We want a reception robot for showrooms and company lobbies, where staff can't greet everyone who walks in. It drives up to a visitor, turns its head to them, says hello and shows the product catalogue on a touch screen. It should look like a friendly figure that holds the screen out in its own two hands. We expect to build 120 a year.

It works indoors on hard floors, a 9-hour day on one charge, at 0.45 m/s or faster. It has to pass an 800 mm door, turn round on the spot in a 1 m aisle, and climb and stop on a 1:12 ramp. Keep it under 1.7 m tall and under 65 kg, so two people can lift it into a van. The screen should be at least 22 inches, with its middle between 0.9 and 1.2 m high, so people can use it standing or sitting. The head should reach someone 40 degrees to either side within a second.

People will touch it. Allow for 30 N from a finger anywhere on the screen, 150 N down on a hand when somebody leans on it, and a 100 N shove backward against the head. None of these may break it or put it on the floor. Some lobbies have stairs, and on a level floor it must stop before the edge. If it creeps into a shoe or a bag, it has to notice and stop. It needs an emergency stop to ISO 13850, and staff must be able to push it out of the way when it has no power.

The designer's answer:

**What people do to a tall, light figure**

The shove decides most. At 100 N and about 1.39 m, the height of the head's middle as the robot leans back, it gives 139 N m. I budget 50 kg, but the pieces add up to about 57 kg, or 559 N, so I work the tipping with that. The weight acts 412 mm high and 13 mm ahead of the axle.

A person leaning on a hand gives 150 N × 0.149 m = 22 N m about the front castors. A finger at the top of the picture gives at most 28 N m.

**Turning on the spot without nodding**

Two driven wheels, 450 mm apart on the middle line, let the robot turn about its own axis. A steered wheel would need room to manoeuvre, which a 1 m aisle doesn't give. The widest sweep is the screen's lower corner, about 420 mm out, so the turning circle is 0.84 m.

Four castors sit under rigid beams, so the body stays still when the screen is touched. With fixed drive wheels as well, the foot of a 1:12 ramp would lift the wheels by about 7.3 mm, and the robot would stall. So each gearmotor sits on a 5 mm steel swing arm that lets its wheel rise 13.7 mm and drop 9 mm. A 38 N spring at 190 mm from the pivot gives 63 N at the wheel, 114 mm out. The drive's weight brings each tyre to about 100 N.

**Wheel torque**

The ramp pulls back with 559 N × sin 4.76° = 46 N, and starting at 1 m/s² adds 57 N. That is 103 N × 0.0825 m / 2 = 4.2 N m a wheel. The motor gives 0.191 N m × 50 × 0.85 = 8 N m at 60 rpm, which is 0.52 m/s on a 165 mm tyre. The start needs a grip of 103/200 = 0.52.

If half the robot rests on one wheel, 280 N × 25 mm bends the 10 mm shaft at about 71 MPa.

Spring-applied brakes give 0.06 × 50 = 3 N m a wheel, where the ramp asks 1.9. They stop the robot from full speed in about 106 mm. A pull knob opens both by cable, so staff can push it without power.

**A bumper that is also a foot**

On its castors the robot resists 49 N m or more, forward or backward. That is enough for hand and screen, but not for the shove. A wide foot ring would help, but it would stick out where visitors stand.

I let the bumper frame do it. Two bows of 8 × 16 mm steel bar hang on four rubber mounts, 15 mm above the floor. The rear bow reaches 316 mm behind the axis. Pushed backward slowly, the robot rocks by up to about 10 degrees and rests on it. The bow can hardly go lower: a 1:12 ramp takes 13 mm of clearance over the 158 mm from castor to bow.

The frame gives 7 mm, and one of four switches opens after about 2.5 mm, which leaves 4.5 mm. At a creep of 0.1 m/s braking and reaction would take 4 + 4 mm, so near obstacles and in reverse the controller keeps to 0.04 m/s. Six sensors look at the floor 377 mm from the axis, so an edge is seen about 150 mm before a wheel reaches it.

**A screen that only seems hand-held**

The 25-inch monitor weighs 5.75 kg. If the arms held it, their bonded plastic joints would carry that weight and every touch. Instead, two 3 mm steel brackets bolt it to a mast of 40 × 40 × 2 mm tube. The hands are notched round its edge with 6 mm of play.

The arms hang from a 25 mm square crossbar. A person leaning on a hand bends it with 150 N × 0.183 m = 27 N m, about 23 MPa, and twists it with 46 N m, about 22 MPa. The head shove gives about 30 MPa in the mast at its lower cable port.

**Turning the head with cables through the middle**

A motor on the axis would block the head's leads. I put a stepper beside it, with a 3:1 toothed belt to a hollow spindle. For a 3 kg head with about 0.036 kg m², reaching 60 degrees/s in 0.15 s takes 0.25 N m, and the drive gives 0.6. Forty degrees then take about 0.8 s.

Two 6805 bearings stand 80 mm apart. The shove loads the upper one with 100 × 210/80 = 262 N, which is little for its size.

**Shells for 120 robots a year**

Injection moulds for shells this large don't suit this volume. Open shells are vacuum-formed ABS, which needs draft and trimmed edges. Closed ones (base, head, arms) are rotomoulded PA6, opened afterwards by milling and hole saws. Small covers and ribs are laser-sintered PA12.

PA6 grows by up to 0.8% in room air. So the hip ring lies loose on a ledge, the panel on the front of the base hangs on buttons that let the shell slide, and the head is clamped through rubber bushes. The structure is S235 steel, mostly laser-cut, with aluminium posts under the deck and turned aluminium in the neck and wheels.

**Power and stop**

Nine hours at about 50 W ask for 450 Wh. Lead-acid would weigh some 14 kg and take the robot past 65 kg. A 24 V, 20 Ah lithium pack holds 480 Wh in 3.5 kg. It stands low, behind the axle, against the weight of the screen.

Two latching stop buttons, one on the back and one on the belly under the screen, are wired in series. Either cuts the drive relay and the drivers' enable line, and closes the brakes. Monitor, host computer, drivers, scanner, gearmotors, castors and bearings are bought.

**Wiring, assembly and service**

Motor leads rise through grommets in the deck. Screen and head leads run inside the mast. On the deck, plugs of different voltages don't fit each other's sockets.

Chassis, drives and castors come first, then the deck with its electronics, the base shell, wheels and bumper. Mast, neck, chest, screen, battery, back, arms and head follow.

For service, with the robot raised, six screws from below free the bumper with its band, which drops 160 mm on its cable loop and comes off with one plug. Wheels and drives then come out downward. The battery lifts out behind the removable back.

**Check against the brief**

- Door: met, 600 mm wide, or 0.71 m with the wider bumper, against 800 mm. Aisle: met, 0.84 m in 1 m.
- Height: met, 1.50 m against 1.7. Mass: met by estimate, 57 kg against 65, though over my budget.
- Screen: met, 25 inches against 22, middle at 1.05 m, between 0.9 and 1.2.
- Speed: met, 0.52 m/s against 0.45, except downhill, where it is held to 0.3 m/s, and near obstacles and in reverse, where it creeps at 0.04. The buyer has yet to say whether that will do. Head turn: met by calculation, about 0.8 s.
- Ramp: torque (4.2 of 8 N m), brakes (1.9 of 3 N m) and clearance (13 of 15 mm) are met. Grip on polished floors is to be tested.
- Nine hours: to be tested. Screen, host, scanner, light, fan, eyes and camera take 36.5 W and open brakes 9.6 W. That leaves 7 W of the 53 W available for driving, neck and losses. It isn't enough if all stays on: the neck motor alone takes 2 × 0.4² × 30 = 9.6 W. So at a standstill the controller must close the brakes and cut the neck's current, or the pack must grow.
- Finger on the screen: met, 28 against 49 N m. A press at the picture's side puts 30 × 277/100 + 15 = 98 N on one bracket, which bends it at under 20 MPa.
- Leaning on a hand: it doesn't tip. The bonded elbow sees about 1.3 MPa and is to be tested.
- Shove backward: missed as drawn. The rear bow holds about 144 N m against 139, a thin margin, and only against a slow push. On its castors, with the rear ones turned inward, the robot resists at most 559 × 0.171 = 96 N m, so a lasting 100 N swings it on to the bow with at least (139 − 96) × 0.095 = 4 J, and goes on to tip it. The wider rim below must also catch this swing, which I have to work out before release, as well as the stress in the 4 mm deck under the mast's foot.
- Stair edge: to be tested. On level floors the stop takes about 125 mm with reaction time, against 150. With brakes alone on a 1:12 descent the stop from full speed would grow to almost 0.3 m. So a tilt sensor on the base board tells the controller of a descent, and it holds the robot to 0.3 m/s: 0.3 × (0.3/0.52)² = 0.1 m.
- Shoe or bag: missed for a bag taller than the bumper in front, as base or hands touch it first. Low things are felt, and from 0.04 m/s braking and reaction take 1.8 + 1.6 mm even down a 1:12 ramp, against the 4.5 mm that remain; to be tested.
- Emergency stop: provided, but conformity is to be assessed. The button on the back can't be reached from the front, so the second one stands there, 0.61 m high.
- Pushing without power: the knob opens both brakes; the drag of the 50:1 gearheads is to be tested.
- 120 a year: the processes suit it; not costed.

Weak spots I don't accept: shoved sideways it goes over at about 88 N, and forward or toward the front quarters at 70 to 83 N. The hands stand some 50 mm ahead of the bumper and the base bulges past it, so in front it feels only low things. For both, the bumper's rim must go about 70 mm further out all round, and in front past the hands over their full width, still clear of the floor sensors' view and of the ramp, which then takes (158 + 70)/12 = 19 mm, so the rim must also go higher. That adds 559 × 0.07 = 39 N m, or 28 N at the head, against the backward shove and the others. The weakest 70 N become about 98 N, to be tested. But it makes the robot 0.71 m wide and sticks out where visitors stand.

One more stays open: a 10 mm sill needs a run-up, which the creep in reverse doesn't give: from rest the front castors ask 1.33 × 220 = 293 N, more than two tyres with 200 N on them can push. I must ask the buyer about sills; if there are any, the castors must be larger.

The model that follows doesn't have the wider rim yet; release waits for it.

design.py (build123d, millimetres) builds the pieces and their assembly, and ends with product, the parts list, where each made piece names the folder of its shop programs. Its other words: bodies: what moves as one, the first standing still; joins: how the copies of a body hold; joints: a tree, each at 0 in the pose drawn; holds_by: the pair that keeps a setting, or hand, or load; flexible: thin and springy; stops: copies that meet at the end of a range; couples: gears, screws, belts and cables; rolls: how it runs on the floor; springs: their two ends; cables: drawn only; order: each copy with the way it comes from, and how far; show: about six seconds of the product at work; along: threaded on before the wire is fixed; carries: the load of its use; yearly: how many are made in a year; spec: the ratings, loads, sizes and flows of such a product; drives: what moves each axis. Part 1 of 5:

FILE: design.py
"""Reception robot: a two-wheeled base, a touch screen held by rigid arms, and a head that pans. It faces -y; its left is +x."""
import math
from functools import cache

from build123d import *


# Height, half width and half depth of the body line: the green shells lie inside it, the white ones on it
BODY_ROWS = [(110, 287, 287), (205, 295, 295), (300, 286, 286), (402, 255, 255), (500, 202, 202), (590, 157, 157),
             (690, 145, 144.5), (840, 155, 150), (980, 158, 136), (1100, 157, 112), (1215, 155, 97)]
WALL, BOND, SEAM, SEAM_ROUND = 3, 0.2, 1, 1.5
PROUD = WALL + BOND
BAND_Z, BAND_R, BAND_TOP, BAND_FLOOR_R, BAND_CORNER, BAND_RIM = 31, 287, 112, 262, 16, 18
BAND_OPENING_R, BAND_TAB_Y = 264, 236  # its floor is open but for a tab at the front and one at the back
GROOVE = 14
BASE_Z = BAND_TOP + GROOVE
SEAM_Z, BASE_TOP, BASE_OPENING_R, BASE_MOUTH_R = 402, 418, 212, 286.8
# In room air the nylon base grows by up to 0.8 %: 2 at its spigot, 2.3 down to its rim, and 1.3 from the bib's middle to its outer buttons
SPIGOT_PLAY = 3  # under the hip ring
HIP_TOP, HEM_Z, HIP_PLAY, BIB_SEAM = 486, 472, 1, 1.5
TORSO_TOP, TORSO_CORNER, TORSO_DRAFT, COLLAR_H = 1210, 40, 2.5, 5
BIB_TIP_Z, BIB_KNEE, BIB_CORNER, HEM_END = 210, (95, 244), (205, SEAM_Z), (223, 490)  # the edge of the white, from the front
BIB_TILT = 114  # how far the bib is turned about x while it is trimmed
BUTTON_STEM, BUTTON_HEAD = (16, 3.6), (34, 2)
BIB_BUTTONS = {16.5: [(0, 330)], 22: [(0, 236), (100, 290), (-100, 290), (150, 372), (-150, 372)]}  # x and height, by the hole in the shell
LOW_WINDOW_Z, LOW_WINDOW, WINDOW_CORNER = 274, (78, 38), 3
VEE_TIP_Z, VEE_TOP, VEE_HALF, VEE_CORNER = 675, 912, 100, 3
VEE_LAP = 8  # the pane is bonded behind the opening, and is so much larger all round
LIGHT_ARC, LIGHT_W, LIGHT_T, LIGHT_Z, LED_COUNT, LED_LENS = 176, 8, 5, 117, 53, (5, 1)
HOOP_R, HOOP_T, HOOP_Z, HOOP_H, HOOP_ARC = 283, 3, 96, 25, 359.5  # the floor of the light groove
HOOP_SCREW_Z, HOOP_SCREW_ANGLES = 104, range(18, 360, 36)  # angles run from the front toward +x
LIGHT_LEAD_ANGLE, HOOP_NOTCH = 86, 6  # open at the top, so the strip's wires are laid in with their plug on
SONAR_Z, SONAR_D, SONAR_L, SONAR_TILT = 87, 14, 14, 7  # flush in the band
SONAR_ANGLES = (66, 40, 14, -14, -40, -66, -140, -166, -194, -220)  # in the order of their loom; the beams of 60 degrees overlap
# Openings in the base shell as (bottom, top, radius of the cutter's path, half its arc, cutter)
SCANNER_SLOT, HATCH_SLOT = (261, 287, 306, 2, 63), (230, 344, 324, 17, 125)
HATCH_W, HATCH_LAP, HATCH_WELL_W, HATCH_DIVIDE, HATCH_GAP, HATCH_PLAY = 284, 10, 216, -8, 3.5, 3

# ---- Screen
SCREEN_CENTRE, SCREEN_LEAN = (0, -213, 1049), 26
SCREEN_W, SCREEN_H, SCREEN_T, SCREEN_CHIN, BEZEL_T, PICTURE = 600, 362, 26, 11, 3, (553, 311)
VESA, VESA_DEPTH = 100, 46  # VESA 100, M4
SHROUD_Z, SHROUD, SHROUD_CORNER = 1011, (150, 150), 12  # between chest and screen
SHROUD_ENDS = [(-178.5, SCREEN_LEAN), (-108, 11)]  # where each cut crosses its axis, and its lean
SHROUD_PLAY, SHROUD_LUG = 1, (6, 44)  # room round it in the chest, and the lugs that it is bonded on
MONITOR_SOCKETS, MONITOR_SOCKET_Y = (-12, 0, 12), -56

# ---- Arms
SHOULDER_X, SHOULDER_Z, ARM_R, ARM_END_R, ARM_L = 222, 1092, 50, 45, 200
ELBOW_Y, FOREARM_Z, ELBOW_R, FOREARM_R, WRIST_R, FOREARM_L, TOE_IN = -48, 860, 46, 43, 29, 200, 3.5
HAND_R, HAND_REACH, HOOD_R, HOOD_L, HOOD_Z = 30, 260, 28, 60, 13
ELBOW_BORE, WRIST_BORE, SPIGOT_L, PRINT_PLAY, BARB, CAP_WALL = 68, 44, 14, 0.25, 0.8, 2.5
CAP_HOOK_R, CAP_HOOK_ANGLES, CAP_HOOK_HOLE = 38, (0, 90, 180, 270), 12  # the hole under the crossbar stays empty
ARM_OPENING, ARM_SCREW_R, ARM_SCREW_ANGLES, HAND_PLAY = 54, 35, (45, 135, 225, 315), 6
SPRING_PIN, ELBOW_PIN_AT, WRIST_KEY_D = (3, 1.8, 10), (0, -37), 5  # a pin clocks the forearm, and a rib the hand

# ---- Head
HEAD_Z, HEAD_HALF_W, HEAD_HALF_H, HEAD_FRONT, HEAD_BACK = 1377, 150, 123, 167, 145
FACE_Y, FACE_Z, FACE, FACE_CORNER, FACE_BLEND = -123, -9, (148, 86), 3.5, 25
EAR_D, EAR_Y, EAR_Z, EAR_SEAT_X, EAR_RIM, EAR_H = 104, 12, -6, 129, 10, 28
NECK_R, NECK_TOP, NECK_HOLE, PAN = 55, 1274, 114, 45
FACE_OPENING, PANE_T, EAR_HOLE = (140, 78), 1.5, 51
FRAME_T, FRAME_RIM, FRAME_BAR, FRAME_SLIT, FRAME_BARB = 7, (7, 2.5), (2, 50), 2, (1.5, 8, 0.5)  # behind the face window
LENS_D, LENS_ROOM = 12, 1.5
MIC_X, MIC_BOOT_D, MIC_PORT_D = 15, 8, 2

# ---- Chassis
WHEEL_D, WHEEL_W, TRACK, RIM_D, RIM_T, RIM_LIP = 165, 40, 450, 145, 5, 2
HUB_D, HUB_IN, HUB_OUT, WEB_T, WEB_HOLES, WEB_HOLE_D, WEB_HOLE_R = 26, -25, 1, 6, 6, 24, 42
AXLE_Z = WHEEL_D / 2
SHAFT_D, KEY_W, KEY_L, KEYWAY_TO = 10, 3, 20, 6.4  # DIN 6885
GEARHEAD, GEARHEAD_PCD, GEARHEAD_OFFSET, GEARHEAD_PILOT, GEARHEAD_X = 80, 94, 15, 34, 193
GEARHEAD_L, MOTOR_L, BRAKE_L, ENCODER_L, SHAFT_L = 43, 62, 30, 20, TRACK / 2 - GEARHEAD_X
# Each brake's hand release: its pivot and its cable's stop on the gearmotor, and the lever's length, section and swing
LEVER_AT, CABLE_STOP_Z, LEVER_L, LEVER, LEVER_SWING, BOWDEN_D = (20, 44, -120), -62, 43, (8, 3), 12, 4
CHASSIS_R, CHASSIS_Z, CHASSIS_T = 260, 37, 4
FLOOR = CHASSIS_Z + CHASSIS_T
DRIVE_NOTCHES = [(108, 88), (199, 190)]  # for motor and wheel, open to the rim: where each begins, and its width
# The body stands on four unsprung castors
CASTOR_X, CASTOR_ROWS, CASTOR_H, CASTOR_D, CASTOR_TRAIL, CASTOR_PITCH, CASTOR_ROOM = 130, (-178, 178), 70, 50, 20, 48, 48
BEAM, BEAM_T, HEAVY_WASHER, SPACER_X, SPACER_D, SPACER_PILOT = (326, 66), 6, (23, 8.4, 4), 62, 28, 18
# Each drive hangs on a swing arm between two rubber buffers: its wheel rises 13.7 and drops 9, where the crest or foot of a 1:12 ramp asks 7.3.
# A spring of 38 N and the drive's weight press each tyre down with 100 N
SWING_T, SWING_END, SWING_NOSE, SWING_DROOP, SWING_BUMP = 5, 16, 14, 4.5, 7
PIVOT_Y, PIVOT_Z, PIVOT_D, PIVOT_COLLAR, PIVOT_FLOAT, PIVOT_THREAD = -114, 61, 16, (28, 6), 0.3, 14
BUSH_D, BUSH_L, BUSH_FLANGE = 18, 12, (24, 1)
BLOCK, BLOCK_L, BLOCK_THREAD, BLOCK_HOLES = 35, 50, 14, [(x, y) for x in (-9, 9) for y in (-16, 16)]
BLOCK_X = GEARHEAD_X - PIVOT_COLLAR[1] - BUSH_FLANGE[1] - BLOCK / 2
SPRING_X, SPRING_Y, SPRING_Z, FORK_W, FORK_SLOT, FORK_SLOT_Y = 171, 76, 70, 36, 14.5, 77.5
SPRING_D, SPRING_WIRE, SPRING_COILS, SPRING_FREE, SPRING_FITTED = 30, 2.5, 15, 110, 80
GUIDE_STEM, GUIDE_D, GUIDE_FLANGE, GUIDE_THREAD, SWING_BUFFER = (10, 61.8), 22, (32, 4), 14, (22, 9.5, 8)
# The battery stands in a slot of the deck, and lifts out once the back of the torso and the strap are off
BATTERY, BATTERY_Y, STRAP_T, STRAP_W, STRAP_SCREW_X, TRAY_LIP = (170, 54, 200), 97, 3, 30, 98, 22
STRAP_HOLE_D, PAD_T, PAD_FITTED = 5, 6, 4  # the strap squeezes the two foam pads by a third
BATTERY_PLAY = 0.8  # on each side of the pack, in tray and strap
BATTERY_Z = FLOOR + STRAP_T + PAD_FITTED
BATTERY_TOP = BATTERY_Z + BATTERY[2]
STRAP_HOLES = [(side * STRAP_SCREW_X, BATTERY_Y) for side in (1, -1)]
WEIGHT, WEIGHT_Y, WEIGHT_HOLES, WEIGHT_THREAD = (92, 84, 20), 172, [(-28, -10), (28, -10)], 14
# The drop sensors look out through the band at the floor 377 from the middle: an edge is seen 150 or more before a wheel reaches it, and a stop takes 125
DROP_ANGLES, DROP_DIP, DROP_HEAD, DROP_WINDOW_Z, DROP_WINDOW_D = (-52, 0, 52, 128, 180, -128), 40, 30, 79, 12
DROP_R, DROP_T, DROP_FOOT, DROP_KNEE, DROP_TAB, DROP_REACH, DROP_HOLES = 238, 2.5, (20, 38), 34, (43, 20), 32, [(12, -14), (12, 14)]
POST, POST_L, POST_CORE, POST_THREAD = 30, 177, 6.8, 20
POSTS = [(x, y) for x in (130, -130) for y in (-85, 85)]

# ---- Bumper
# The band is the bumper. It stands on a frame of two steel bows, which hangs under the chassis on four rubber mounts and gives 7 in any direction;
# after 2.5, at about 40 N, it opens a bump switch. The bows clear the floor by 15, and a robot that is pushed over its castors comes to rest on them
BOW, BOW_R, BOW_LEG, BUMPER_STROKE, BUMPER_WEB_T = (8, 16), 282, 17, 7, 4
BOW_Z = BAND_Z - BOW[1]
END_WEB_W, END_WEB_Y, END_WEB_TIP, BAND_SCREW_Y, BAND_SCREW_PITCH = 144, 202, 32, 245, 50  # its flanks lie at 45 degrees
SIDE_WEB_X, SIDE_WEB_L, TYRE_ROOM = 192, 244, (254, 156)
MOUNT_D, MOUNT_H, MOUNT_PLATE, MOUNT_STUD, MOUNT_THREAD, MOUNT_AT = 15, 15, 1.5, 6, 5, (203, 108)
STUD_FLATS, STUD_L, STUD_THREAD, REST_AT, STOP_STUD_Y, STOP_STUD_HOLE, CATCH_WASHER = 10, 14, 6, (225, 108), 222, 25, (30, 6.4, 1.5)
BUMP_SWITCH, PLUNGER, PLUNGER_X, PLUNGER_GAP, BUMP_HOLES, BUMP_LEAD_AT, BUMP_LEAD_HOLE = (28, 20, 12), (5, 9), 40, 1, [(28, -5.5), (28, 5.5)], (14, 0), 10
LOOM_Z, LOOM_CLIP, LOOM_CLIP_ANGLES = 110, (13, 5.5, 6), (116, 99, 78, 46, 7, -46, -78, -99, -121, -173)
COUPLER, COUPLER_HOLES = (30, 16, 6), [(-23, 0), (23, 0)]

# ---- Deck and rear panel
DECK_Z, DECK_T, DECK_R = FLOOR + POST_L, 4, 222
DECK_TOP = DECK_Z + DECK_T
STAY_ANGLES, STAY_T, STAY_W, STAY_R, STAY_FOOT_R, STAY_TOP_R = (40, 90, 140, 220, 270, 320), 2, 24, 211, 196, 224
SHIM, SHELL_HOLE_D = (20, 4.5, 3), 10  # none to six shims of 1 on each stay set the seam's height, and the wide holes let the moulding be centred
STAY_TOP = BASE_TOP - WALL - SHIM[2]
BOARD_AT, BOARD, BOARD_T, BOARD_LIFT, HEADER_PITCH = (138, 0), (100, 150), 1.6, 10, 2.5
BOARD_HOLES = [(x, y) for x in (-45, 45) for y in (-70, 0, 70)]
HOST_AT, HOST, HOST_HOLES = (-132, 0), (96, 124, 36), [(x, y) for x in (-36, 36) for y in (-68, 68)]
DRIVERS_AT, DRIVER, DRIVER_HOLES = [(53, -160), (-53, -160)], (76, 56, 26), [(-44, 0), (44, 0)]
CONVERTER_AT, CONVERTER, CONVERTER_HOLES = (-62, 158), (60, 56, 16), [(-36, 0), (36, 0)]
RELAY_AT, RELAY, RELAY_HOLES = (2, 152), (30, 32, 26), [(0, 23)]
BUS_AT, BUS, BUS_HOLES, BUS_WAYS = (68, 164), (66, 44, 14), [(-20, 29), (20, -29)], (-15, -26, -4, 7)
SCANNER_AT, SCANNER_LIFT, SCANNER_HOLES = (0, -236), 20, [(x, y) for x in (-20, 20) for y in (-20, 20)]
DECK_GROMMETS = {"left": (36, -92), "right": (-36, -92), "rim": (92, -112), "left rear": (164, 108), "right rear": (-164, 108)}
GROMMET_HOLE, GROMMET_BORE = 30, 24  # the largest plug that passes is 20.4 over its corners
CLINCH_HOLE, MODULE_FLANGE, PLUG_GRIP = 10.5, 2, 0.05
SMALL_CLINCH_HOLE = 5.4
SMALL_CLINCH = (4, SMALL_CLINCH_HOLE, 0.9, 7.9, 2)
CLIP_FOOT, CLIP_H, CLIP_BORE = 19, 18, 11
# Headers on the base board: x, y and family. PH carries only 5 V and signals. Relay, fan, brakes and the stop line's contacts each have a plug that fits no other's header
BOARD_PLUGS = {"supply": (-42, 58, "VH"), "host": (-42, 46, "PH"), "neck": (-42, 33, "XH"), "home": (-42, 20, "XH"), "stop": (-42, 10, "XA"), "front stop": (-31, 10, "XA"),
               "visitor": (-42, -12, "PH"), "right encoder": (-42, -26, "PH"), "right drive": (-42, -41, "PH"), "left encoder": (-42, -56, "PH"),
               "left drive": (-31, -67, "PH"), "left brake": (14, -67, "XH"), "right brake": (28, -67, "XH"), "band": (42, 51, "XH"),
               "relay": (-32, 67, "XA"), "release": (-20, 67, "XA"), "fan": (-10, 67, "KK"), "charger": (0, 67, "PH"),
               **{f"drop {n}": (*at, "PH") for n, at in enumerate(((-18, -67), (-8, -67), (2, -67), (32, 67), (21, 67), (10, 67)), 1)},
               **{f"bump {n}": (42, y, "PH") for n, y in enumerate((-31, -18, 18, 31), 1)}}
PLUG_KINDS = {
    "XT60 plug": ("XT60 plug, two poles, 30 A", "bevelled", (13.5, 6, 7), (15.5, 8, 12), 4),
    "XT30 plug": ("XT30 plug, two poles, 15 A", "bevelled", (8.5, 4, 5), (10, 5, 8), 1),
    "Powerpole plug": ("Powerpole PP30 plug, two poles, 30 A", "ribbed", (15, 7, 8), (16, 8, 17), 6),
    "MiniFit 2 plug": ("Mini-Fit Jr crimp plug, two poles, 9 A", "ribbed", (8, 4, 9), (9.5, 5.5, 10), 1.5),
    "MiniFit 6 plug": ("Mini-Fit Jr crimp plug, six poles, 8 A", "ribbed", (12, 8, 9), (14, 9.5, 10), 4),
    "MiniFit 8 plug": ("Mini-Fit Jr crimp plug, eight poles, 7 A", "ribbed", (16.5, 8, 9), (18, 9.5, 10), 5),
    "MicroFit plug": ("Micro-Fit crimp plug, two poles, 8 A", "ribbed", (5.5, 2.5, 6), (7, 4, 8), 0.6),
    "MicroFit 6 plug": ("Micro-Fit crimp plug, six poles, 5 A", "ribbed", (8.5, 5.5, 6), (10, 7, 8), 1.2),
    "Barrel plug": ("DC barrel plug 5.5 x 2.5, moulded on its lead", "round", (5.5, 5.5, 9.5), (10, 10, 18), 4),
    "USB plug": ("USB-C plug, moulded on its lead", "round", (8.3, 2.4, 6.5), (12, 6, 16), 3),
    "HDMI plug": ("HDMI type A plug, moulded on its lead", "bevelled", (14, 4.5, 9), (19, 9, 20), 8),
    "Micro HDMI plug": ("HDMI type D plug, moulded on its lead", "bevelled", (6, 2.3, 5.5), (11, 7, 16), 3),
    "XH plug": ("JST XH crimp plug, two poles, 3 A", "ribbed", (5.7, 4, 6), (7.3, 4.5, 2), 0.3),
    "XA plug": ("JST XA crimp plug with latch, two poles, 3 A", "bevelled", (5.9, 4.6, 7), (7.3, 5.7, 2), 0.3),
    "KK plug": ("Molex KK 254 crimp plug, three poles, 4 A", "ribbed", (7.6, 4.4, 6), (8.2, 4.8, 2), 0.5),
    **{f"PH {n} plug": (f"JST PH crimp plug, {n} poles, 2 A", "ribbed", (2 * n + 0.8, 3.4, 5), (2 * n + 1.8, 4.5, 2), n / 10) for n in (2, 3, 4, 6)},
}
PANEL_Y, PANEL_T, PANEL_W, PANEL_H, PANEL_FOOT_HOLES = 238, 2, 224, 124, [(x, -18) for x in (-104, 0, 104)]
# On the panel: x, and height over the deck
FUSE_AT, SWITCH_AT, CHARGE_FUSE_AT, SOCKET_AT, RELEASE_AT, FAN_AT = (56, 100), (84, 78), (28, 100), (70, 36), (28, 56), (-58, 66)
SWITCH_DEPTH, FUSE_DEPTH, SOCKET_DEPTH, RELEASE_DEPTH, RELEASE_PULL = 25, 38, 12, 36, 9
HATCH_SCREWS = [(x, z) for x in (3, 97) for z in (24, 108)]
FAN, FAN_T, FAN_PITCH, FAN_BORE, GUARD_T = 80, 25, 71.5, 76, 1

# ---- Mast
MAST, MAST_WALL, MAST_CORNER, FOOT, FOOT_T, FOOT_PITCH = 40, 2, 4, 130, 6, 100
MAST_Z = DECK_TOP + FOOT_T
GUSSET, GUSSET_T = (40, 80), 4
PORT_D, LOW_PORT_Z, HIGH_PORT_Z = 25, 345, 925
TAB, TAB_T, WAIST_TAB_Z, CHEST_TAB_Z, LEG_X, WELL_X, WELL_D = (200, 28), 4, 640, 1045, 88, 66, 10
# One square crossbar lies in a milled notch of the mast. Each arm plate lies flat under it on two pins, and its slots let the arm be set 2.5 forward or back
CROSSBAR, CROSSBAR_END, CROSSBAR_PLAY, CROSSBAR_PORT, CROSSBAR_HOLE = 25, 250, 0.2, 17, 35
ARM_PLATE, ARM_PLATE_T, ARM_SLIDE, ARM_PINS, ARM_WASHER, NUT_PLATE = (70, 70), 6, 2.5, [(-22, 0), (22, 0)], (12, 6.4, 1.6), (30, 16, 6)
CROSSBAR_Z = SHOULDER_Z + ARM_PLATE_T + CROSSBAR / 2
MAST_TOP = SHOULDER_Z + ARM_PLATE_T + CROSSBAR
CHEEK_T, CHEEK_FLANGE, CHEEK_H, CHEEK_BOLTS = 3, 62, 114, [(y, z) for y in (-9, 9) for z in (1000, 1050)]
MAST_SLEEVE_D, MAST_SLEEVE_WALL, MAST_SLEEVE_HOLE = 10, 1.5, 10.1
RADAR_Z, RADAR_PITCH, SENSOR_PAD_T, PAD_WALL = 830, 44, 5, 4
# The speakers sound forward, between arm and screen
SPEAKER_X, SPEAKER_Z, SPEAKER_AIM, BAFFLE, BAFFLE_T, SPEAKER_PITCH, SOUND_HOLE_D = 135, 930, 55, 56, 18, 42, 5
SOUND_RINGS = [(0, 1), (9, 6), (18, 12)]
# One stop button stands out between the shoulder blades and one on the belly, under the screen, each on a yellow seat (ISO 13850)
STOP_Z, FRONT_STOP_Z, STOP_DEPTH, STOP_BORE, STOP_SEAT_D, STOP_SEAT_T, STOP_SEAT_RISE, STOP_SEAT_HOLE = 1100, 600, 47, 22.5, 60, 6, 4, 46

# ---- Neck drive and head frame
TOP_PLATE, TOP_PLATE_T, NECK_PLATE_T, NECK_LIFT = (80, 84), 6, 4, 30
NECK_POSTS = [(x, y) for x in (-30, 30) for y in (-32, 32)]
NECK_Z = MAST_TOP + TOP_PLATE_T + NECK_LIFT + NECK_PLATE_T  # the neck plate's upper face
BEARING_BORE, BEARING_D, BEARING_W = 25, 37, 7  # 6805
JOURNAL, PULLEY_SEAT = BEARING_BORE + 0.01, BEARING_BORE - 0.02  # k6 in the upper bearing; g6 below it, where the lower one is held by retaining compound
HOUSING_D, HOUSING_H, HOUSING_FLANGE, HOUSING_PILOT, HOUSING_LIP_D, HOUSING_SEAT = 52, 88, (72, 6), (44, 3), 34.5, 1
HOUSING_PCD, RETAINER_PCD, RETAINER_T = 62, 45, 6
SLEEVE, INNER_SLEEVE, SLEEVE_L = (BEARING_D - 0.2, 33), (28.5, BEARING_BORE + 0.2), HOUSING_H - HOUSING_SEAT - 2 * BEARING_W
JOURNAL_Z = HOUSING_H - BEARING_W
SPINDLE_END, SPINDLE_BORE, SPINDLE_SHOULDER, SPINDLE_BODY_D, SPINDLE_FLANGE, SPINDLE_TOP = -26, 16, (28.5, 7), 34, (50, 8), 116
SPINDLE_PILOT, SPINDLE_PCD, SPINDLE_FLAT, CIRCLIP_GROOVE = (24, 2), 40, (12, -14, -4), (23.9, 1.3)  # DIN 471
STOP_PIN_D, STOP_PIN_L, STOP_PIN_Z, HOME_L, HOME_GAP = 8, 35, 103, 35, 1
BUFFER, BUFFER_R, BUFFER_ANGLES, POST_STUD = (15, 8, 12), 38, (114, 246), 11  # the pin meets a buffer 48 degrees either way
BELT_PITCH, BELT_W, BELT_TEETH, SMALL_TEETH, LARGE_TEETH, STEPPER_X = 3, 9, 100, 20, 60, 87.9  # HTD 3M
PULLEY_DROP, PULLEY_HUB_L, PULLEY_FLANGE_T, PULLEY_FACE = 5, 7.5, 1.2, 10.3
STEPPER, STEPPER_L, STEPPER_PITCH, STEPPER_PILOT = 42.3, 40, 31, 22  # NEMA 17
SLEEVE_LUG_R, SLEEVE_LUG_ANGLES, SLEEVE_FOOT_T, HOME_LEAD_Z, HOME_LEAD_D = 63, (30, 150, 270), 5, 16, 13
HEAD_PLATE_T, HEAD_PLATE_W, HEAD_PLATE_Y, HEAD_PORT_Z, HEAD_RISE = 4, 84, -30, -56, HEAD_Z - NECK_Z - SPINDLE_TOP
ROD_D, ROD_HOLE, ROD_THREAD, ROD_SCREW_X, ROD_HEIGHTS = 12, 12.2, 12, 34, (EAR_Z - 16, EAR_Z + 16)
ROD_Y = HEAD_PLATE_Y + HEAD_PLATE_T + ROD_D / 2
ROD_BUSH, ROD_BUSH_FITTED = (18, 12, 8), 7  # a rubber bush at each end clamps the shell, from 0.8 under its width to 2.9 over
ROD_END_X = EAR_SEAT_X + ROD_BUSH_FITTED
ROD_SCREWS = [(side * ROD_SCREW_X, z) for side in (1, -1) for z in ROD_HEIGHTS]
EYES_Z, CAMERA_Z, FACE_LIFT, FACE_UNIT_T = -18, 21, 70, 8
EYE_HOLES, CAMERA_HOLES = [(-34, -24), (34, -24), (0, 12)], [(-26, 0), (26, 0)]

CLEAR = {3: 3.4, 4: 4.5, 5: 5.5, 6: 6.6, 8: 9}
PITCH = {3: 0.5, 4: 0.7, 5: 0.8, 6: 1, 8: 1.25}
TAP_DRILL = {3: 2.5, 4: 3.3, 5: 4.2, 6: 5, 8: 6.8}
INSERT_D, INSERT_L, RUBBER_GRIP = 5, 8, 0.4
WHEEL_WASHER, PENNY_WASHER = (16, 4.3, 3), (20, 4.3, 1.2)
# Head diameter, head height and key, by thread
SCREW_HEADS = {"ISO4762": {4: (7, 4, 3), 5: (8.5, 5, 4), 6: (10, 6, 5), 8: (13, 8, 6)},
               "ISO7380": {3: (5.7, 1.65, 2), 4: (7.6, 2.2, 2.5), 5: (9.5, 2.75, 3), 6: (10.5, 3.3, 4), 8: (14, 4.4, 5)},
               "ISO4026": {3: (3, 0, 1.5), 4: (4, 0, 2)}, "TAPPING": {2.9: (5.5, 2.4, 2)}}
UP, DOWN = (Align.CENTER, Align.CENTER, Align.MIN), (Align.CENTER, Align.CENTER, Align.MAX)
CUT, KEEP = Mode.SUBTRACT, Mode.INTERSECT


def sin(angle):
    return math.sin(math.radians(angle))


def cos(angle):
    return math.cos(math.radians(angle))


def steps(a, b, count):
    return [a + (b - a) * k / count for k in range(count + 1)]


def around(radius, angle, *z):
    """The point at that angle from the front, toward +x."""
    return (radius * sin(angle), -radius * cos(angle), *z)


def square(pitch):
    return [(x * pitch / 2, y * pitch / 2) for x in (-1, 1) for y in (-1, 1)]


def quartered(x, y):
    return [(side * x, end * y) for side in (1, -1) for end in (-1, 1)]


def shifted(centre, points):
    return [(centre[0] + x, centre[1] + y) for x, y in points]


def facing(point, way, x_dir=None):
    """A place whose z axis points that way."""
    return Plane(origin=point, x_dir=x_dir, z_dir=way).location


SCREEN = facing(SCREEN_CENTRE, (0, -cos(SCREEN_LEAN), sin(SCREEN_LEAN)), (1, 0, 0))
VESA_FACE = SCREEN * Pos(0, 0, -VESA_DEPTH)
ELBOW = facing((0, ELBOW_Y, FOREARM_Z - SHOULDER_Z), (0, -1, 0), (1, 0, 0))  # seen from the shoulder: z runs along the forearm
CASTOR_AXLE = Pos(-CASTOR_TRAIL, 0, CASTOR_D / 2 - CASTOR_H) * Rot(90, 0, 0)
KEY_SEAT = Pos(SHAFT_D / 2 - 1.8, 0, SHAFT_L - 3 - KEY_L / 2)
FACE_POSTS = shifted((0, EYES_Z), EYE_HOLES) + shifted((0, CAMERA_Z), CAMERA_HOLES)
DROP_BRACKETS = [Rot(0, 0, angle - 90) * Pos(DROP_R, 0, FLOOR) for angle in DROP_ANGLES]
DROP_SEAT = Pos(0, 0, DROP_KNEE) * Rot(0, DROP_DIP, 0) * facing((-DROP_T / 2, 0, DROP_REACH), (-1, 0, 0), (0, 0, 1))  # on its bracket; it looks along -z
# Each plunger faces a flank of an end web, so a push from any side presses one at least
BUMP_SWITCHES = [Rot(0, 0, turn) * Pos(side * PLUNGER_X, END_WEB_TIP / 2 - END_WEB_Y - PLUNGER_X, CHASSIS_Z) * Rot(0, 0, 90 - side * 45) * Pos(PLUNGER_GAP, 0)
                 for turn in (0, 180) for side in (1, -1)]
# Sockets of the bought units: the plug that each takes, and its place
HOST_PLUGS = ("USB plug", "Micro HDMI plug", "USB plug", "USB plug", "USB plug", "PH 2 plug", "PH 2 plug", "PH 4 plug", "Barrel plug")
PORTS = {
    "Gearmotor": [(kind, facing((0, GEARHEAD_OFFSET + high, z - GEARHEAD_L - MOTOR_L), (0, 1, 0), (1, 0, 0)))
                  for kind, high, z in (("MiniFit 8 plug", 39, 20), ("PH 4 plug", 26, -BRAKE_L - ENCODER_L / 2), ("XH plug", 31, -BRAKE_L / 2))],
    "Battery": [(kind, Pos(x, BATTERY[1] / 2 - 5.5, BATTERY[2])) for kind, x in (("XT60 plug", 40), ("XT30 plug", -22))],
    "Host computer": [(kind, Pos(36, y, HOST[2])) for kind, y in zip(HOST_PLUGS, range(-52, 53, 13))],
    "Motor driver": [(kind, Pos(x, 20, DRIVER[2])) for kind, x in (("MiniFit 2 plug", -25), ("MiniFit 8 plug", 0), ("PH 6 plug", 25))],
    "Converter": [(kind, Pos(x, -20, CONVERTER[2])) for kind, x in (("MiniFit 2 plug", 18), ("MicroFit plug", -18), ("MicroFit plug", 0))],
    "Drive relay": [("MiniFit 6 plug", Pos(0, -2, RELAY[2]))],
    "Terminal block": [(kind, Pos(x, -10, BUS[2]) * Rot(0, 0, 90)) for kind, x in (("Powerpole plug", 24), *(("MiniFit 2 plug", x) for x in BUS_WAYS))],
    "Laser scanner": [("USB plug", Pos(0, 44, 10))],
    "Ultrasonic sensor": [("PH 4 plug", facing((0, -3, -SONAR_L - 3), (0, 1, 0), (1, 0, 0)))],
    "Band coupler": [("MicroFit 6 plug", Pos(x, 0, COUPLER[2])) for x in (8, -8)],
    "Fan": [("KK plug", Pos(0, 8, FAN_T - 1))],
    "Visitor sensor": [("PH 3 plug", facing((13, 0, 14), (1, 0, 0), (0, 1, 0)))],
    "Speaker": [("PH 2 plug", Pos(0, -10, 32))],
    "Stop contacts": [("XA plug", facing((0, -19, 11 - STOP_DEPTH), (0, -1, 0), (1, 0, 0)))],
    "Monitor case": [(kind, facing((x, MONITOR_SOCKET_Y, -VESA_DEPTH), (0, 0, -1), (0, 1, 0)))
                     for kind, x in zip(("Barrel plug", "HDMI plug", "USB plug"), MONITOR_SOCKETS)],
    "Neck motor": [("PH 6 plug", facing((0, -STEPPER / 2, 10 - STEPPER_L), (0, -1, 0), (1, 0, 0)))],
    "Eye display": [("USB plug", Rot(180, 0, 0))],
    "Camera": [("USB plug", Rot(180, 0, 0))],
}
GEARHEAD_HOLES = shifted((0, GEARHEAD_OFFSET), square(GEARHEAD_PCD * sin(45)))
HOUSING_HOLES, SPINDLE_HOLES = square(HOUSING_PCD * sin(45)), square(SPINDLE_PCD * sin(45))
BUFFER_HOLES = [around(BUFFER_R, a) for a in BUFFER_ANGLES]
RETAINER_HOLES = [around(RETAINER_PCD / 2, a) for a in (30, 150, 210, 330)]
SOUND_HOLES = [around(r, 360 * k / n) for r, n in SOUND_RINGS for k in range(n)]
WELLS = [(side * WELL_X, z) for z in (WAIST_TAB_Z, CHEST_TAB_Z) for side in (1, -1)]
SLEEVE_HOLES = [around(SLEEVE_LUG_R, a) for a in SLEEVE_LUG_ANGLES]
BLOCK_SCREWS = [p for side in (1, -1) for p in shifted((side * BLOCK_X, PIVOT_Y), BLOCK_HOLES)]
SPRINGS = [(side * SPRING_X, SPRING_Y) for side in (1, -1)]
CASTORS_AT, SPACERS = ([(side * x, y) for y in CASTOR_ROWS for side in (1, -1)] for x in (CASTOR_X, SPACER_X))
DROP_SCREWS = [tuple((bracket * Pos(x, y)).position)[:2] for bracket in DROP_BRACKETS for x, y in DROP_HOLES]
BUMP_SCREWS, BUMP_LEADS = ([tuple((switch * Pos(x, y)).position)[:2] for switch in BUMP_SWITCHES for x, y in points] for points in (BUMP_HOLES, [BUMP_LEAD_AT]))
MOUNTS, RESTS, STOP_STUDS = quartered(*MOUNT_AT), quartered(*REST_AT), [(0, -STOP_STUD_Y), (0, STOP_STUD_Y)]
# Holes in the top of the upper arm by diameter
ARM_HOLES = {ARM_OPENING: [(0, 0)], CLEAR[6]: [around(ARM_SCREW_R, a) for a in ARM_SCREW_ANGLES],
             CAP_HOOK_HOLE: [around(CAP_HOOK_R, a) for a in CAP_HOOK_ANGLES]}
WEB_TAPS = [(k * BAND_SCREW_PITCH, -BAND_SCREW_Y) for k in (-1, 0, 1)]
BAND_HOLES = [(x, end * y) for end in (1, -1) for x, y in WEB_TAPS]
SHELL_HOLES = [around(STAY_TOP_R, a) for a in STAY_ANGLES]
WEIGHT_SCREWS = shifted((0, WEIGHT_Y), WEIGHT_HOLES)
RADAR_HOLES = [(0, side * RADAR_PITCH / 2) for side in (1, -1)]
# Tapped holes by thread size
CHASSIS_TAPS = {3: BUMP_SCREWS, 4: MOUNTS + STRAP_HOLES + DROP_SCREWS, 6: STOP_STUDS + RESTS}
BEAM_TAPS = {6: [p for side in (1, -1) for p in shifted((side * CASTOR_X, 0), square(CASTOR_PITCH))], 4: shifted((CASTOR_X, 0), COUPLER_HOLES)}
MODULE_HOLES = [*shifted(HOST_AT, HOST_HOLES), *(p for at in DRIVERS_AT for p in shifted(at, DRIVER_HOLES)),
                *shifted(CONVERTER_AT, CONVERTER_HOLES), *shifted(RELAY_AT, RELAY_HOLES), *shifted(BUS_AT, BUS_HOLES),
                *(around(STAY_FOOT_R, a) for a in STAY_ANGLES), *shifted((0, PANEL_Y), PANEL_FOOT_HOLES)]
DECK_TAPS = {3: shifted(BOARD_AT, BOARD_HOLES), 4: MODULE_HOLES + STRAP_HOLES}
NECK_PLATE_TAPS = {4: HOUSING_HOLES + SLEEVE_HOLES}
FAN_HOLES = shifted(FAN_AT, square(FAN_PITCH))


def shoulder(side):
    return Pos(side * SHOULDER_X, 0, SHOULDER_Z) * Rot(0, 0, -side * TOE_IN)


def holes(points, d):
    """Cuts round holes in the sketch that is open."""
    with Locations(*points):
        Circle(d / 2, mode=CUT)


def turned(outline):
    """A solid of revolution about z through (radius, z) corners."""
    with BuildPart() as solid:
        with BuildSketch(Plane.XZ):
            Polygon(*outline, align=None)
        revolve(axis=Axis.Z)
    return solid.part


def ring(outer, inner, length):
    with BuildPart() as solid:
        with BuildSketch():
            Circle(outer / 2)
            if inner:
                Circle(inner / 2, mode=CUT)
        extrude(amount=length)
    return solid.part


def blind_thread(size, depth):
    """A tapped hole below z = 0, drilled three pitches deeper, with the drill's point."""
    core, floor = TAP_DRILL[size] / 2, depth + 3 * PITCH[size]
    return turned([(0, 0), (size / 2, 0), (size / 2, -depth), (core, -depth), (core, -floor), (0, -floor - 0.6 * core)])


def folded(line, thickness, width):
    """A strip along y, bent along its middle line of (x, z) corners, with an inside radius of one thickness."""
    points, radius = [Vector(point) for point in line], 1.5 * thickness
    runs = [(b - a).normalized() for a, b in zip(points, points[1:])]
    with BuildPart() as strip:
        with BuildSketch(Plane.XZ):
            with BuildLine():
                for half in (Vector(0, 0, thickness / 2), Vector(0, 0, -thickness / 2)):
                    here = points[0] + half.cross(runs[0])
                    for corner, before, after in zip(points[1:], runs, runs[1:]):
                        setback = radius * math.tan(math.radians(before.get_angle(after)) / 2)
                        leg = Line(here, corner - before * setback + half.cross(before))
                        here = corner + after * setback + half.cross(after)
                        TangentArc(leg @ 1, here, tangent=before)
                    Line(here, points[-1] + half.cross(runs[-1]))
                for k in (0, -1):
                    Line(points[k] + half.cross(runs[k]), points[k] - half.cross(runs[k]))
            make_face()
        extrude(amount=width / 2, both=True)
    return strip.part


# ================================================================ Skin

@cache
def body_line():
    return Edge.make_spline([(a, b, z) for z, a, b in BODY_ROWS], parameters=[row[0] for row in BODY_ROWS]).geom_adaptor()


def girth(z, out=0.0):
    """Half width and half depth at height z of the surface that lies so far outside the body line."""
    point, slope = body_line().Value(z), body_line().DN(z, 1)
    half_width = point.X() + out * math.hypot(1, slope.X())
    return half_width, min(half_width, point.Y() + out * math.hypot(1, slope.Y()))


def skin_depth(x, z, out):
    """How far ahead of the axis that surface lies."""
    half_width, half_depth = girth(z, out)
    return half_depth * math.sqrt(max(0, 1 - (x / half_width) ** 2))


def bell(bottom, top, out):
    """The round lower body between two heights."""
    with BuildPart() as solid:
        with BuildSketch(Plane.XZ):
            with BuildLine():
                side = Spline(*[(girth(z, out)[0], z) for z in steps(bottom, top, 10)])
                Polyline(side @ 1, (0, top), (0, bottom), side @ 0)
            make_face()
        revolve(axis=Axis.Z)
    return solid.part


def trunk(bottom, top, out):
    """The oval upper body between two heights."""
    with BuildPart() as solid:
        for z in steps(bottom, top, max(3, round((top - bottom) / 20))):
            with BuildSketch(Plane.XY.offset(z)):
                Ellipse(*girth(z, out))
        loft()
    return solid.part


def torso_sections(inset, bottom):
    """Plane, half width and half depth from the hem to the top, which falls toward -y for draft."""
    corner_z, radius = TORSO_TOP - TORSO_CORNER, TORSO_CORNER - inset
    rows = [(z, 0, 0) for z in steps(bottom, corner_z, 40)]
    rows += [(corner_z + radius * sin(a), radius * (1 - cos(a)), TORSO_DRAFT * sin(a) ** 2) for a in steps(0, 90, 6)[1:]]
    return [(Plane((0, 0, z), (1, 0, 0), (0, -sin(tilt), cos(tilt))), *(half - less for half in girth(z, PROUD - inset))) for z, less, tilt in rows]


@cache
def torso_body(inset, bottom):
    collar = NECK_R + PRINT_PLAY + WALL - inset
    with BuildPart() as solid:
        for plane, half_width, half_depth in torso_sections(inset, bottom):
            with BuildSketch(plane):
                Ellipse(half_width, half_depth)
        loft()
        with Locations((0, 0, TORSO_TOP)):  # collar round the neck
            add(turned([(0, -13), (collar + 14 - 0.4 * inset, -13), (collar, 2.5 - 0.4 * inset), (collar, 16 + inset), (0, 16 + inset)]))
    return solid.part


@cache
def torso_half(bottom):
    """The front half of the torso as formed and trimmed."""
    with BuildPart() as half:
        add(torso_body(0, bottom - 10))
        add(torso_body(WALL, bottom - 20), mode=CUT)
        with Locations((0, -SEAM / 4, bottom)):
            Box(600, 300, TORSO_TOP + COLLAR_H - bottom, align=(Align.CENTER, Align.MAX, Align.MIN), mode=KEEP)
    return half.part


def white_edge():
    """The left half of the edge of bib and skirt, as x and height."""
    with BuildLine() as edge:
        tip = TangentArc((0, BIB_TIP_Z), BIB_KNEE, tangent=(1, 0))
        flank = TangentArc(BIB_KNEE, BIB_CORNER, tangent=tip % 1)
        TangentArc(BIB_CORNER, HEM_END, tangent=flank % 1)
    return edge.line


def white_outline():
    with BuildSketch() as outline:
        with BuildLine():
            add(white_edge())
            Polyline(HEM_END, (HEM_END[0], HEAD_Z), (0, HEAD_Z))
            mirror(about=Plane.YZ)
        make_face()
    return outline.sketch


def vee_outline(more=0.0):
    with BuildSketch() as outline:
        Polygon((0, VEE_TIP_Z), (VEE_HALF, VEE_TOP), (-VEE_HALF, VEE_TOP), align=None)
        fillet(outline.vertices(), VEE_CORNER)
        if more:
            offset(amount=more)
    return outline.sketch


def window_outline(size, corner, z, less=0.0):
    with BuildSketch() as outline:
        with Locations((0, z)):
            RectangleRounded(size[0] - 2 * less, size[1] - 2 * less, max(corner - less, 1))
    return outline.sketch


def prism(outline, start, end):
    """An outline of x and height, drawn out from one y to another."""
    with BuildPart() as solid:
        with BuildSketch(Plane.XZ.offset(-start)):
            add(outline)
        extrude(amount=end - start, dir=(0, 1, 0))
    return solid.part


def band_side(inset):
    """The band's section from the edge of its floor up: a corner, a swell and a drafted rim."""
    with BuildLine() as line:
        corner = CenterArc((BAND_FLOOR_R, BAND_Z + BAND_CORNER), BAND_CORNER - inset, -90, 72)
        swell = TangentArc(corner @ 1, (BAND_R - 1 - inset, BAND_TOP - BAND_RIM), tangent=corner % 1)
        Line(swell @ 1, (BAND_R + 1 - inset, BAND_TOP + BAND_RIM))
    return line.wire()


def band_body(inset):
    with BuildPart() as solid:
        with BuildSketch(Plane.XZ):
            with BuildLine():
                side = band_side(inset)
                add(side)
                Polyline(side @ 1, (0, (side @ 1).Y), (0, (side @ 0).Y), side @ 0)
            make_face()
        revolve(axis=Axis.Z)
    return solid.part


def on_band(angle, z):
    """A place on the band's outside, with its z axis pointing out and its y axis up."""
    side = band_side(0)
    a, b = (side.distance_to_with_closest_points(Edge.make_line((0, h), (2 * BAND_R, h)))[1] for h in (z, z + 0.1))
    return facing(around(a.X, angle, z), around(b.Y - a.Y, angle, a.X - b.X), around(1, angle + 90, 0))


def on_circle(sketch, radius):
    """The corners of a sketch that lie so far from its origin."""
    return [corner for corner in sketch.vertices() if abs(math.hypot(corner.X, corner.Y) - radius) < 0.01]


def band_opening():
    """In the floor, with room for the bumper's stroke round castors and wheels"""
    with BuildSketch() as opening:
        Circle(BAND_OPENING_R)
        Rectangle(2 * BAND_R, 2 * BAND_TAB_Y, mode=KEEP)
        with Locations(*CASTORS_AT):
            Circle(CASTOR_ROOM + BUMPER_STROKE - 1)
        fillet(on_circle(opening, BAND_OPENING_R), 9)
    return opening.sketch


def make_bottom_band():
    with BuildPart() as band:
        add(band_body(0))
        add(band_body(WALL), mode=CUT)
        split(bisect_by=Plane.XY.offset(BAND_TOP), keep=Keep.BOTTOM)
        with BuildSketch():
            add(band_opening())
            with Locations(*BAND_HOLES):
                Circle(CLEAR[4] / 2)
        extrude(amount=BAND_TOP, mode=CUT)
        with Locations(*[on_band(a, HOOP_SCREW_Z) for a in HOOP_SCREW_ANGLES]):
            Cylinder(CLEAR[3] / 2, 4 * WALL, mode=CUT)
        with Locations(*[on_band(a, SONAR_Z) for a in SONAR_ANGLES]):
            Cylinder(SONAR_D / 2, 4 * WALL, mode=CUT)
        with Locations(*[on_band(a, DROP_WINDOW_Z) for a in DROP_ANGLES]):
            Cylinder(DROP_WINDOW_D / 2, 4 * WALL, mode=CUT)
    return band.part


@cache
def base_body(inset):
    """The base with the level ledge that the hip ring stands on, and the spigot that it laps over."""
    bottom, ledge, top = BASE_Z + inset, SEAM_Z - inset, BASE_TOP - inset
    with BuildPart() as solid:
        with BuildSketch(Plane.XZ) as section:
            with BuildLine():
                side = Spline(*[(girth(z, -inset)[0], z) for z in steps(bottom, ledge, 10)])
                root, crown = ((girth(z, -inset - HIP_PLAY - WALL - SPIGOT_PLAY)[0], z) for z in (ledge, top))
                Polyline(side @ 1, root, crown, (0, top), (0, bottom), side @ 0)
            make_face()
            rounds = [(root, inset)] if inset else [(side @ 0, SEAM_ROUND), (side @ 1, WALL)]
            for corner, radius in ((crown, 2 * WALL - inset), *rounds):
                fillet(section.vertices().sort_by_distance(corner)[0], radius)
        revolve(axis=Axis.Z)
    return solid.part


def on_base(x, z):
    """A place on the front of the base shell, with its z axis pointing in."""
    y = -skin_depth(x, z, 0)
    return facing((x, y, z), (-x, -y, girth(z)[0] * body_line().DN(z, 1).X()))


def make_base_shell():
    with BuildPart() as shell:
        add(base_body(0))
        add(base_body(WALL), mode=CUT)
        Cylinder(BASE_MOUTH_R, BASE_Z + 4 * WALL, align=UP, mode=CUT)
        with Locations((0, 0, BASE_TOP)):
            Cylinder(BASE_OPENING_R, 3 * WALL, mode=CUT)
            with Locations(*SHELL_HOLES):
                Cylinder(SHELL_HOLE_D / 2, 3 * WALL, mode=CUT)
        for middle, (bottom, top, radius, half_arc, cutter) in ((-90, SCANNER_SLOT), (90, HATCH_SLOT)):
            with BuildSketch(Plane.XY.offset(bottom)):
                SlotArc(Edge.make_circle(radius, start_angle=middle - half_arc, end_angle=middle + half_arc), cutter)
            extrude(amount=top - bottom, dir=(0, 0, 1), mode=CUT)
        for d, points in BIB_BUTTONS.items():
            with Locations(*[on_base(x, z) for x, z in points]):
                Cylinder(d / 2, 4 * WALL, mode=CUT)
    return shell.part


def make_hip_ring():
    with BuildPart() as ring:
        add(bell(SEAM_Z + BOND / 2, HIP_TOP, -HIP_PLAY))
        add(bell(SEAM_Z - 5, HIP_TOP + 5, -HIP_PLAY - WALL), mode=CUT)
    return ring.part


def bib_cuts():
    """The bib's lower edge and its window, seen along the cutter."""
    def seen(x, z, out=PROUD):
        return tuple((Rot(BIB_TILT, 0, 0) * Pos(x, -skin_depth(x, z, out), z)).position)[:2]
    with BuildLine() as edge:
        tip = TangentArc(seen(0, BIB_TIP_Z), seen(*BIB_KNEE), tangent=(1, 0))
        TangentArc(tip @ 1, seen(*BIB_CORNER), tangent=tip % 1)
        mirror(about=Plane.YZ)
    low, high = (seen(0, LOW_WINDOW_Z + side * LOW_WINDOW[1] / 2, WALL / 2)[1] for side in (1, -1))
    return edge.wire(), window_outline((LOW_WINDOW[0], round(high - low + 1, 1)), WINDOW_CORNER, round((low + high - 1) / 2, 1))


def make_bib():
    """The raised panel over the scanner's opening."""
    edge, window = bib_cuts()
    with BuildPart() as bib:
        add(bell(BIB_TIP_Z - 5, SEAM_Z + SEAM / 2 - BIB_SEAM, PROUD))
        add(bell(BIB_TIP_Z - 10, SEAM_Z + 5, BOND), mode=CUT)
        split(bisect_by=Plane.XZ.offset(100))
        with BuildSketch(Plane.XY.rotated((-BIB_TILT, 0, 0))):
            with BuildLine():
                add(edge)
                Polyline(edge @ 0, edge @ 0 - (0, 100), edge @ 1 - (0, 100), edge @ 1)
            make_face()
            add(window, mode=CUT)
        extrude(amount=400, both=True, mode=KEEP)
    return bib.part


def make_bib_button():
    """Its stem is bonded to the bib through a wide hole of the base shell, which slides under its head as it swells"""
    (stem, long), (head, thick) = BUTTON_STEM, BUTTON_HEAD
    with BuildPart() as button:
        add(turned([(0, 0), (stem / 2 - 0.5, 0), (stem / 2, 0.5), (stem / 2, long), (head / 2, long), (head / 2, long + thick), (0, long + thick)]))
    return button.part

def low_window_seat():
    """The pane's place on the base shell, and the radius that it is bent to."""
    radius, slope = girth(LOW_WINDOW_Z, BOND / 2)[0], body_line().DN(LOW_WINDOW_Z, 1).X()
    return facing((0, -radius, LOW_WINDOW_Z), (0, -1, -slope), (1, 0, 0)), round(radius * math.hypot(1, slope))


def low_pane_outline():
    return window_outline(LOW_WINDOW, WINDOW_CORNER + 1, 0, 0.7)


def make_low_window():
    radius = low_window_seat()[1]
    with BuildPart() as pane:
        with BuildSketch(Plane.XZ):
            with Locations((0, -radius)):
                Circle(radius + WALL)
                Circle(radius, mode=CUT)
        extrude(amount=LOW_WINDOW[1], both=True)
        extrude(low_pane_outline(), amount=3 * WALL, both=True, mode=KEEP)
    return pane.part


def speaker_seats():
    """Each z axis points into the chest, and each y axis up"""
    y = -skin_depth(SPEAKER_X, SPEAKER_Z, PROUD)
    return [facing((side * SPEAKER_X, y, SPEAKER_Z), around(-1, side * SPEAKER_AIM, 0), around(1, side * SPEAKER_AIM - 90, 0)) * Pos(0, 0, BAFFLE_T) for side in (1, -1)]


def sound_holes():
    return [seat * Pos(x, y, -BAFFLE_T) for seat in speaker_seats() for x, y in SOUND_HOLES]


def stop_seat(z=STOP_Z, side=1):
    """The face that a stop button stands on, square to the back, or to the front where side is -1"""
    return facing((0, side * girth(z, PROUD)[1], z), (0, side, -body_line().DN(z, 1).Y()), (-side, 0, 0)) * Pos(0, 0, STOP_SEAT_RISE)


def stop_seats():
    return [stop_seat(), stop_seat(FRONT_STOP_Z, -1)]


def make_torso_front():
    with BuildPart() as shell:
        add(torso_half(SEAM_Z + SEAM / 2))
        add(prism(white_outline(), -400, 10), mode=KEEP)
        add(prism(vee_outline(), -400, 0), mode=CUT)
        add(prism(window_outline(SHROUD, SHROUD_CORNER, SHROUD_Z, -SHROUD_PLAY), -400, 0), mode=CUT)
        with Locations(stop_seat(FRONT_STOP_Z, -1)):
            Cylinder(STOP_SEAT_HOLE / 2, 5 * WALL, align=DOWN, mode=CUT)
        with Locations(*sound_holes()):  # behind the screen
            Cylinder(SOUND_HOLE_D / 2, 6 * WALL, mode=CUT)
        with Locations(facing((0, 0, CROSSBAR_Z), (1, 0, 0))):
            Cylinder(CROSSBAR_HOLE / 2, 400, mode=CUT)
    return shell.part


def make_torso_back():
    with BuildPart() as shell:
        add(torso_half(HEM_Z), rotation=(0, 0, 180))
        with BuildSketch(Plane.XZ):  # screw wells
            with Locations(*WELLS):
                Circle(WELL_D / 2)
        extrude(amount=-300, mode=CUT)
        with Locations(stop_seat()):
            Cylinder(STOP_SEAT_HOLE / 2, 5 * WALL, align=DOWN, mode=CUT)
        with Locations(facing((0, 0, CROSSBAR_Z), (1, 0, 0))):
            Cylinder(CROSSBAR_HOLE / 2, 400, mode=CUT)
    return shell.part


def make_chest_window():
    """The smoked V that the visitor sensor looks through."""
    with BuildPart() as pane:
        add(trunk(VEE_TIP_Z - 20, VEE_TOP + 20, 0))
        add(trunk(VEE_TIP_Z - 30, VEE_TOP + 30, -WALL), mode=CUT)
        add(prism(vee_outline(VEE_LAP), -400, 0), mode=KEEP)
    return pane.part


def pad(bottom, top, outline, start, end):
    """A patch that is bonded inside the torso."""
    with BuildPart() as patch:
        add(trunk(bottom - 5, top + 5, 0))
        add(trunk(bottom - 10, top + 10, -PAD_WALL), mode=CUT)
        add(prism(outline, start, end), mode=KEEP)
    return patch.part


def make_stop_seat(z=STOP_Z, side=1):
    """Bonded on the torso, with a spigot in its hole"""
    with BuildPart() as seat:
        with Locations(stop_seat(z, side)):
            Cylinder(STOP_SEAT_D / 2, 4 * WALL, align=DOWN)
        fillet(seat.edges().filter_by(GeomType.CIRCLE), SEAM_ROUND)
        add(trunk(z - STOP_SEAT_D, z + STOP_SEAT_D, PROUD + BOND), mode=CUT)
        with Locations(stop_seat(z, side)):
            Cylinder(STOP_SEAT_HOLE / 2 - PRINT_PLAY, STOP_SEAT_T, align=DOWN)
            Cylinder(STOP_BORE / 2, 4 * WALL, align=DOWN, mode=CUT)
    return seat.part


def make_front_stop_seat():
    return make_stop_seat(FRONT_STOP_Z, -1)


def legs(z, sides):
    """Legs from the front of the torso to a mast tab, each with a seat for an insert."""
    with BuildPart() as pair:
        with Locations(*[facing((side * LEG_X, MAST / 2, z), (0, -1, 0)) for side in sides]):
            Cone(7, 11, 200, align=UP)
            Cylinder(INSERT_D / 2 - 0.05, INSERT_L + 2, align=UP, mode=CUT)
        add(trunk(z - 20, z + 20, -PAD_WALL / 2), mode=KEEP)
    return pair.part


def wells(z):
    """The places on a mast tab where the back is screwed on; z points to the rear."""
    return [facing((side * WELL_X, MAST / 2 + TAB_T, z), (0, 1, 0)) for side in (1, -1)]


def well_bore():
    return turned([(0, 0), (CLEAR[4] / 2, 0), (CLEAR[4] / 2, WALL), (WELL_D / 2, WALL), (WELL_D / 2, 200), (0, 200)])


def make_front_rib():
    """Its ends reach past the side seams and line up the back"""
    z, high = WAIST_TAB_Z, TAB[1]
    with BuildPart() as rib:
        add(pad(z - high / 2, z + high / 2, window_outline((400, high), 1, z), -200, 12))
        add(legs(z, (1, -1)))
    return rib.part


def back_rib(z):
    """Bonded inside the back, with two wells for its screws"""
    high = TAB[1]
    with BuildPart() as rib:
        with Locations(*wells(z)):
            Cylinder(WELL_D / 2 + WALL, 200, align=UP)
        add(trunk(z - 20, z + 20, -PAD_WALL / 2), mode=KEEP)
        add(pad(z - high / 2, z + high / 2, window_outline(TAB, 6, z), 0, 200))
        with Locations(*wells(z)):
            add(well_bore(), mode=CUT)
    return rib.part


def make_lower_back_rib():
    return back_rib(WAIST_TAB_Z)


def make_upper_back_rib():
    return back_rib(CHEST_TAB_Z)


@cache
def make_left_chest_leg():
    """Bonded inside the chest, with a lug that the shroud stops on"""
    z, (end, lean), lug_x = CHEST_TAB_Z, SHROUD_ENDS[1], SHROUD[0] / 2 - WALL - 2
    with BuildPart() as leg:
        add(pad(z - 25, z + 25, Pos(LEG_X + 4, 0) * window_outline((31, 50), 6, z), -200, 0))
        add(legs(z, [1]))
        with Locations(Pos(lug_x, end, SHROUD_Z) * Rot(-lean, 0, 0) * Pos(0, 0, z - SHROUD_Z)):
            Box(LEG_X - lug_x, *SHROUD_LUG, align=(Align.MIN, Align.MIN, Align.CENTER))
    return leg.part


def make_right_chest_leg():
    with BuildPart() as leg:
        mirror(make_left_chest_leg(), about=Plane.YZ)
    return leg.part


def make_screen_shroud():
    """Square duct, mitred at both ends, that hides the screen's brackets and leads"""
    with BuildPart() as shroud:
        add(prism(window_outline(SHROUD, SHROUD_CORNER, 0), -300, 0))
        add(prism(window_outline(SHROUD, SHROUD_CORNER, 0, WALL), -300, 0), mode=CUT)
        for (y, lean), keep in zip(SHROUD_ENDS, (Keep.BOTTOM, Keep.TOP)):
            split(bisect_by=Plane((0, y, 0), z_dir=(0, -cos(lean), sin(lean))), keep=keep)
    return shroud.part


@cache
def make_left_speaker_baffle():
    """Bonded inside the chest"""
    seat = speaker_seats()[0]
    with BuildPart() as baffle:
        with BuildSketch(Plane(seat)):
            RectangleRounded(BAFFLE, BAFFLE, 6)
            Circle(24, mode=CUT)
        extrude(amount=-BAFFLE_T)
        add(trunk(SPEAKER_Z - 36, SPEAKER_Z + 36, 0), mode=KEEP)
        with Locations(seat), Locations(*square(SPEAKER_PITCH)):
            Cylinder(1.15, 10, align=DOWN, mode=CUT)
    return baffle.part


def make_right_speaker_baffle():
    with BuildPart() as baffle:
        mirror(make_left_speaker_baffle(), about=Plane.YZ)
    return baffle.part


def make_service_hatch():
    """Louvres over the fan and a well round the switches"""
    bottom, top = HATCH_SLOT[:2]
    middle, high = (bottom + top) / 2, top - bottom - 2 * HATCH_PLAY
    inside = HATCH_WELL_W / 2 - WALL
    with BuildPart() as cover:
        add(bell(bottom - 15, top + 15, HATCH_GAP + WALL))
        add(bell(bottom - 20, top + 20, HATCH_GAP), mode=CUT)
        add(prism(window_outline((HATCH_W, top - bottom + 2 * HATCH_LAP), 14, middle), 0, 400), mode=KEEP)
    with BuildPart() as hatch:
        with BuildSketch(Plane.XZ.offset(-PANEL_Y)):
            with Locations((0, middle)):
                Rectangle(HATCH_WELL_W, high)
                Rectangle(2 * inside, high - 2 * WALL, mode=CUT)
            with Locations((HATCH_DIVIDE, middle)):
                Rectangle(WALL, high)
        extrude(amount=-100)
        add(bell(bottom - 5, top + 5, HATCH_GAP + WALL / 2), mode=KEEP)
        add(cover.part)
        with BuildSketch(Plane.XZ.offset(-PANEL_Y)):
            with Locations((inside, middle)):
                Rectangle(inside - HATCH_DIVIDE - WALL / 2, high - 2 * WALL, align=(Align.MAX, Align.CENTER))
            with Locations((FAN_AT[0], middle)), GridLocations(0, 9, 1, 10):
                SlotOverall(FAN, 5)
        extrude(amount=-100, mode=CUT)
        with BuildSketch(Plane.XZ.offset(-PANEL_Y)):
            with Locations(*shifted((0, DECK_TOP), HATCH_SCREWS)):
                RectangleRounded(21, 21, 3)
                Circle(CLEAR[4] / 2, mode=CUT)
        extrude(amount=-WALL)
    return hatch.part


def elbow_cup(inset):
    """Half a ball, with the spigot that the forearm is bonded on."""
    spigot, end, ball = ELBOW_BORE / 2 - BOND - inset, SPIGOT_L - inset, ELBOW_R - inset
    with BuildPart() as cup:
        with BuildSketch(Plane.XZ) as section:
            with BuildLine():
                front = Polyline((math.sqrt(ball ** 2 - inset ** 2), -inset), (spigot, -inset), (spigot, end), (0, end), (0, -ball))
                TangentArc(front @ 1, front @ 0, tangent=(1, 0))
            make_face()
            for corner, radius in (((spigot, end), 2 * WALL - inset), ((spigot, -inset), inset), ((ball, -inset), WALL - inset)):
                if radius:
                    fillet(section.vertices().sort_by_distance(corner)[0], radius)
        revolve(axis=Axis.Z)
    return cup.part


def arm_body(inset):
    """The upper arm, round at its lower end, with the cup and spigot of the elbow."""
    with BuildPart() as solid:
        with BuildSketch(Plane.YZ) as section:
            with BuildLine():
                top = Polyline((0, -inset), (ARM_R - inset, -inset), (ARM_R - inset, -30))
                side = TangentArc(top @ 1, (ARM_END_R - inset, -ARM_L), tangent=(0, -1))
                end = TangentArc(side @ 1, (4, inset + 3 - ARM_L - ARM_END_R), tangent=side % 1)
                Polyline(end @ 1, (0, (end @ 1).Y), top @ 0)
            make_face()
            if not inset:
                fillet(section.vertices().sort_by_distance((ARM_R, 0))[0], SEAM_ROUND)
        revolve(axis=Axis.Z)
        with Locations(ELBOW):
            add(elbow_cup(inset))
        if inset:
            fillet(solid.edges().filter_by(GeomType.BSPLINE), inset)
    return solid.part
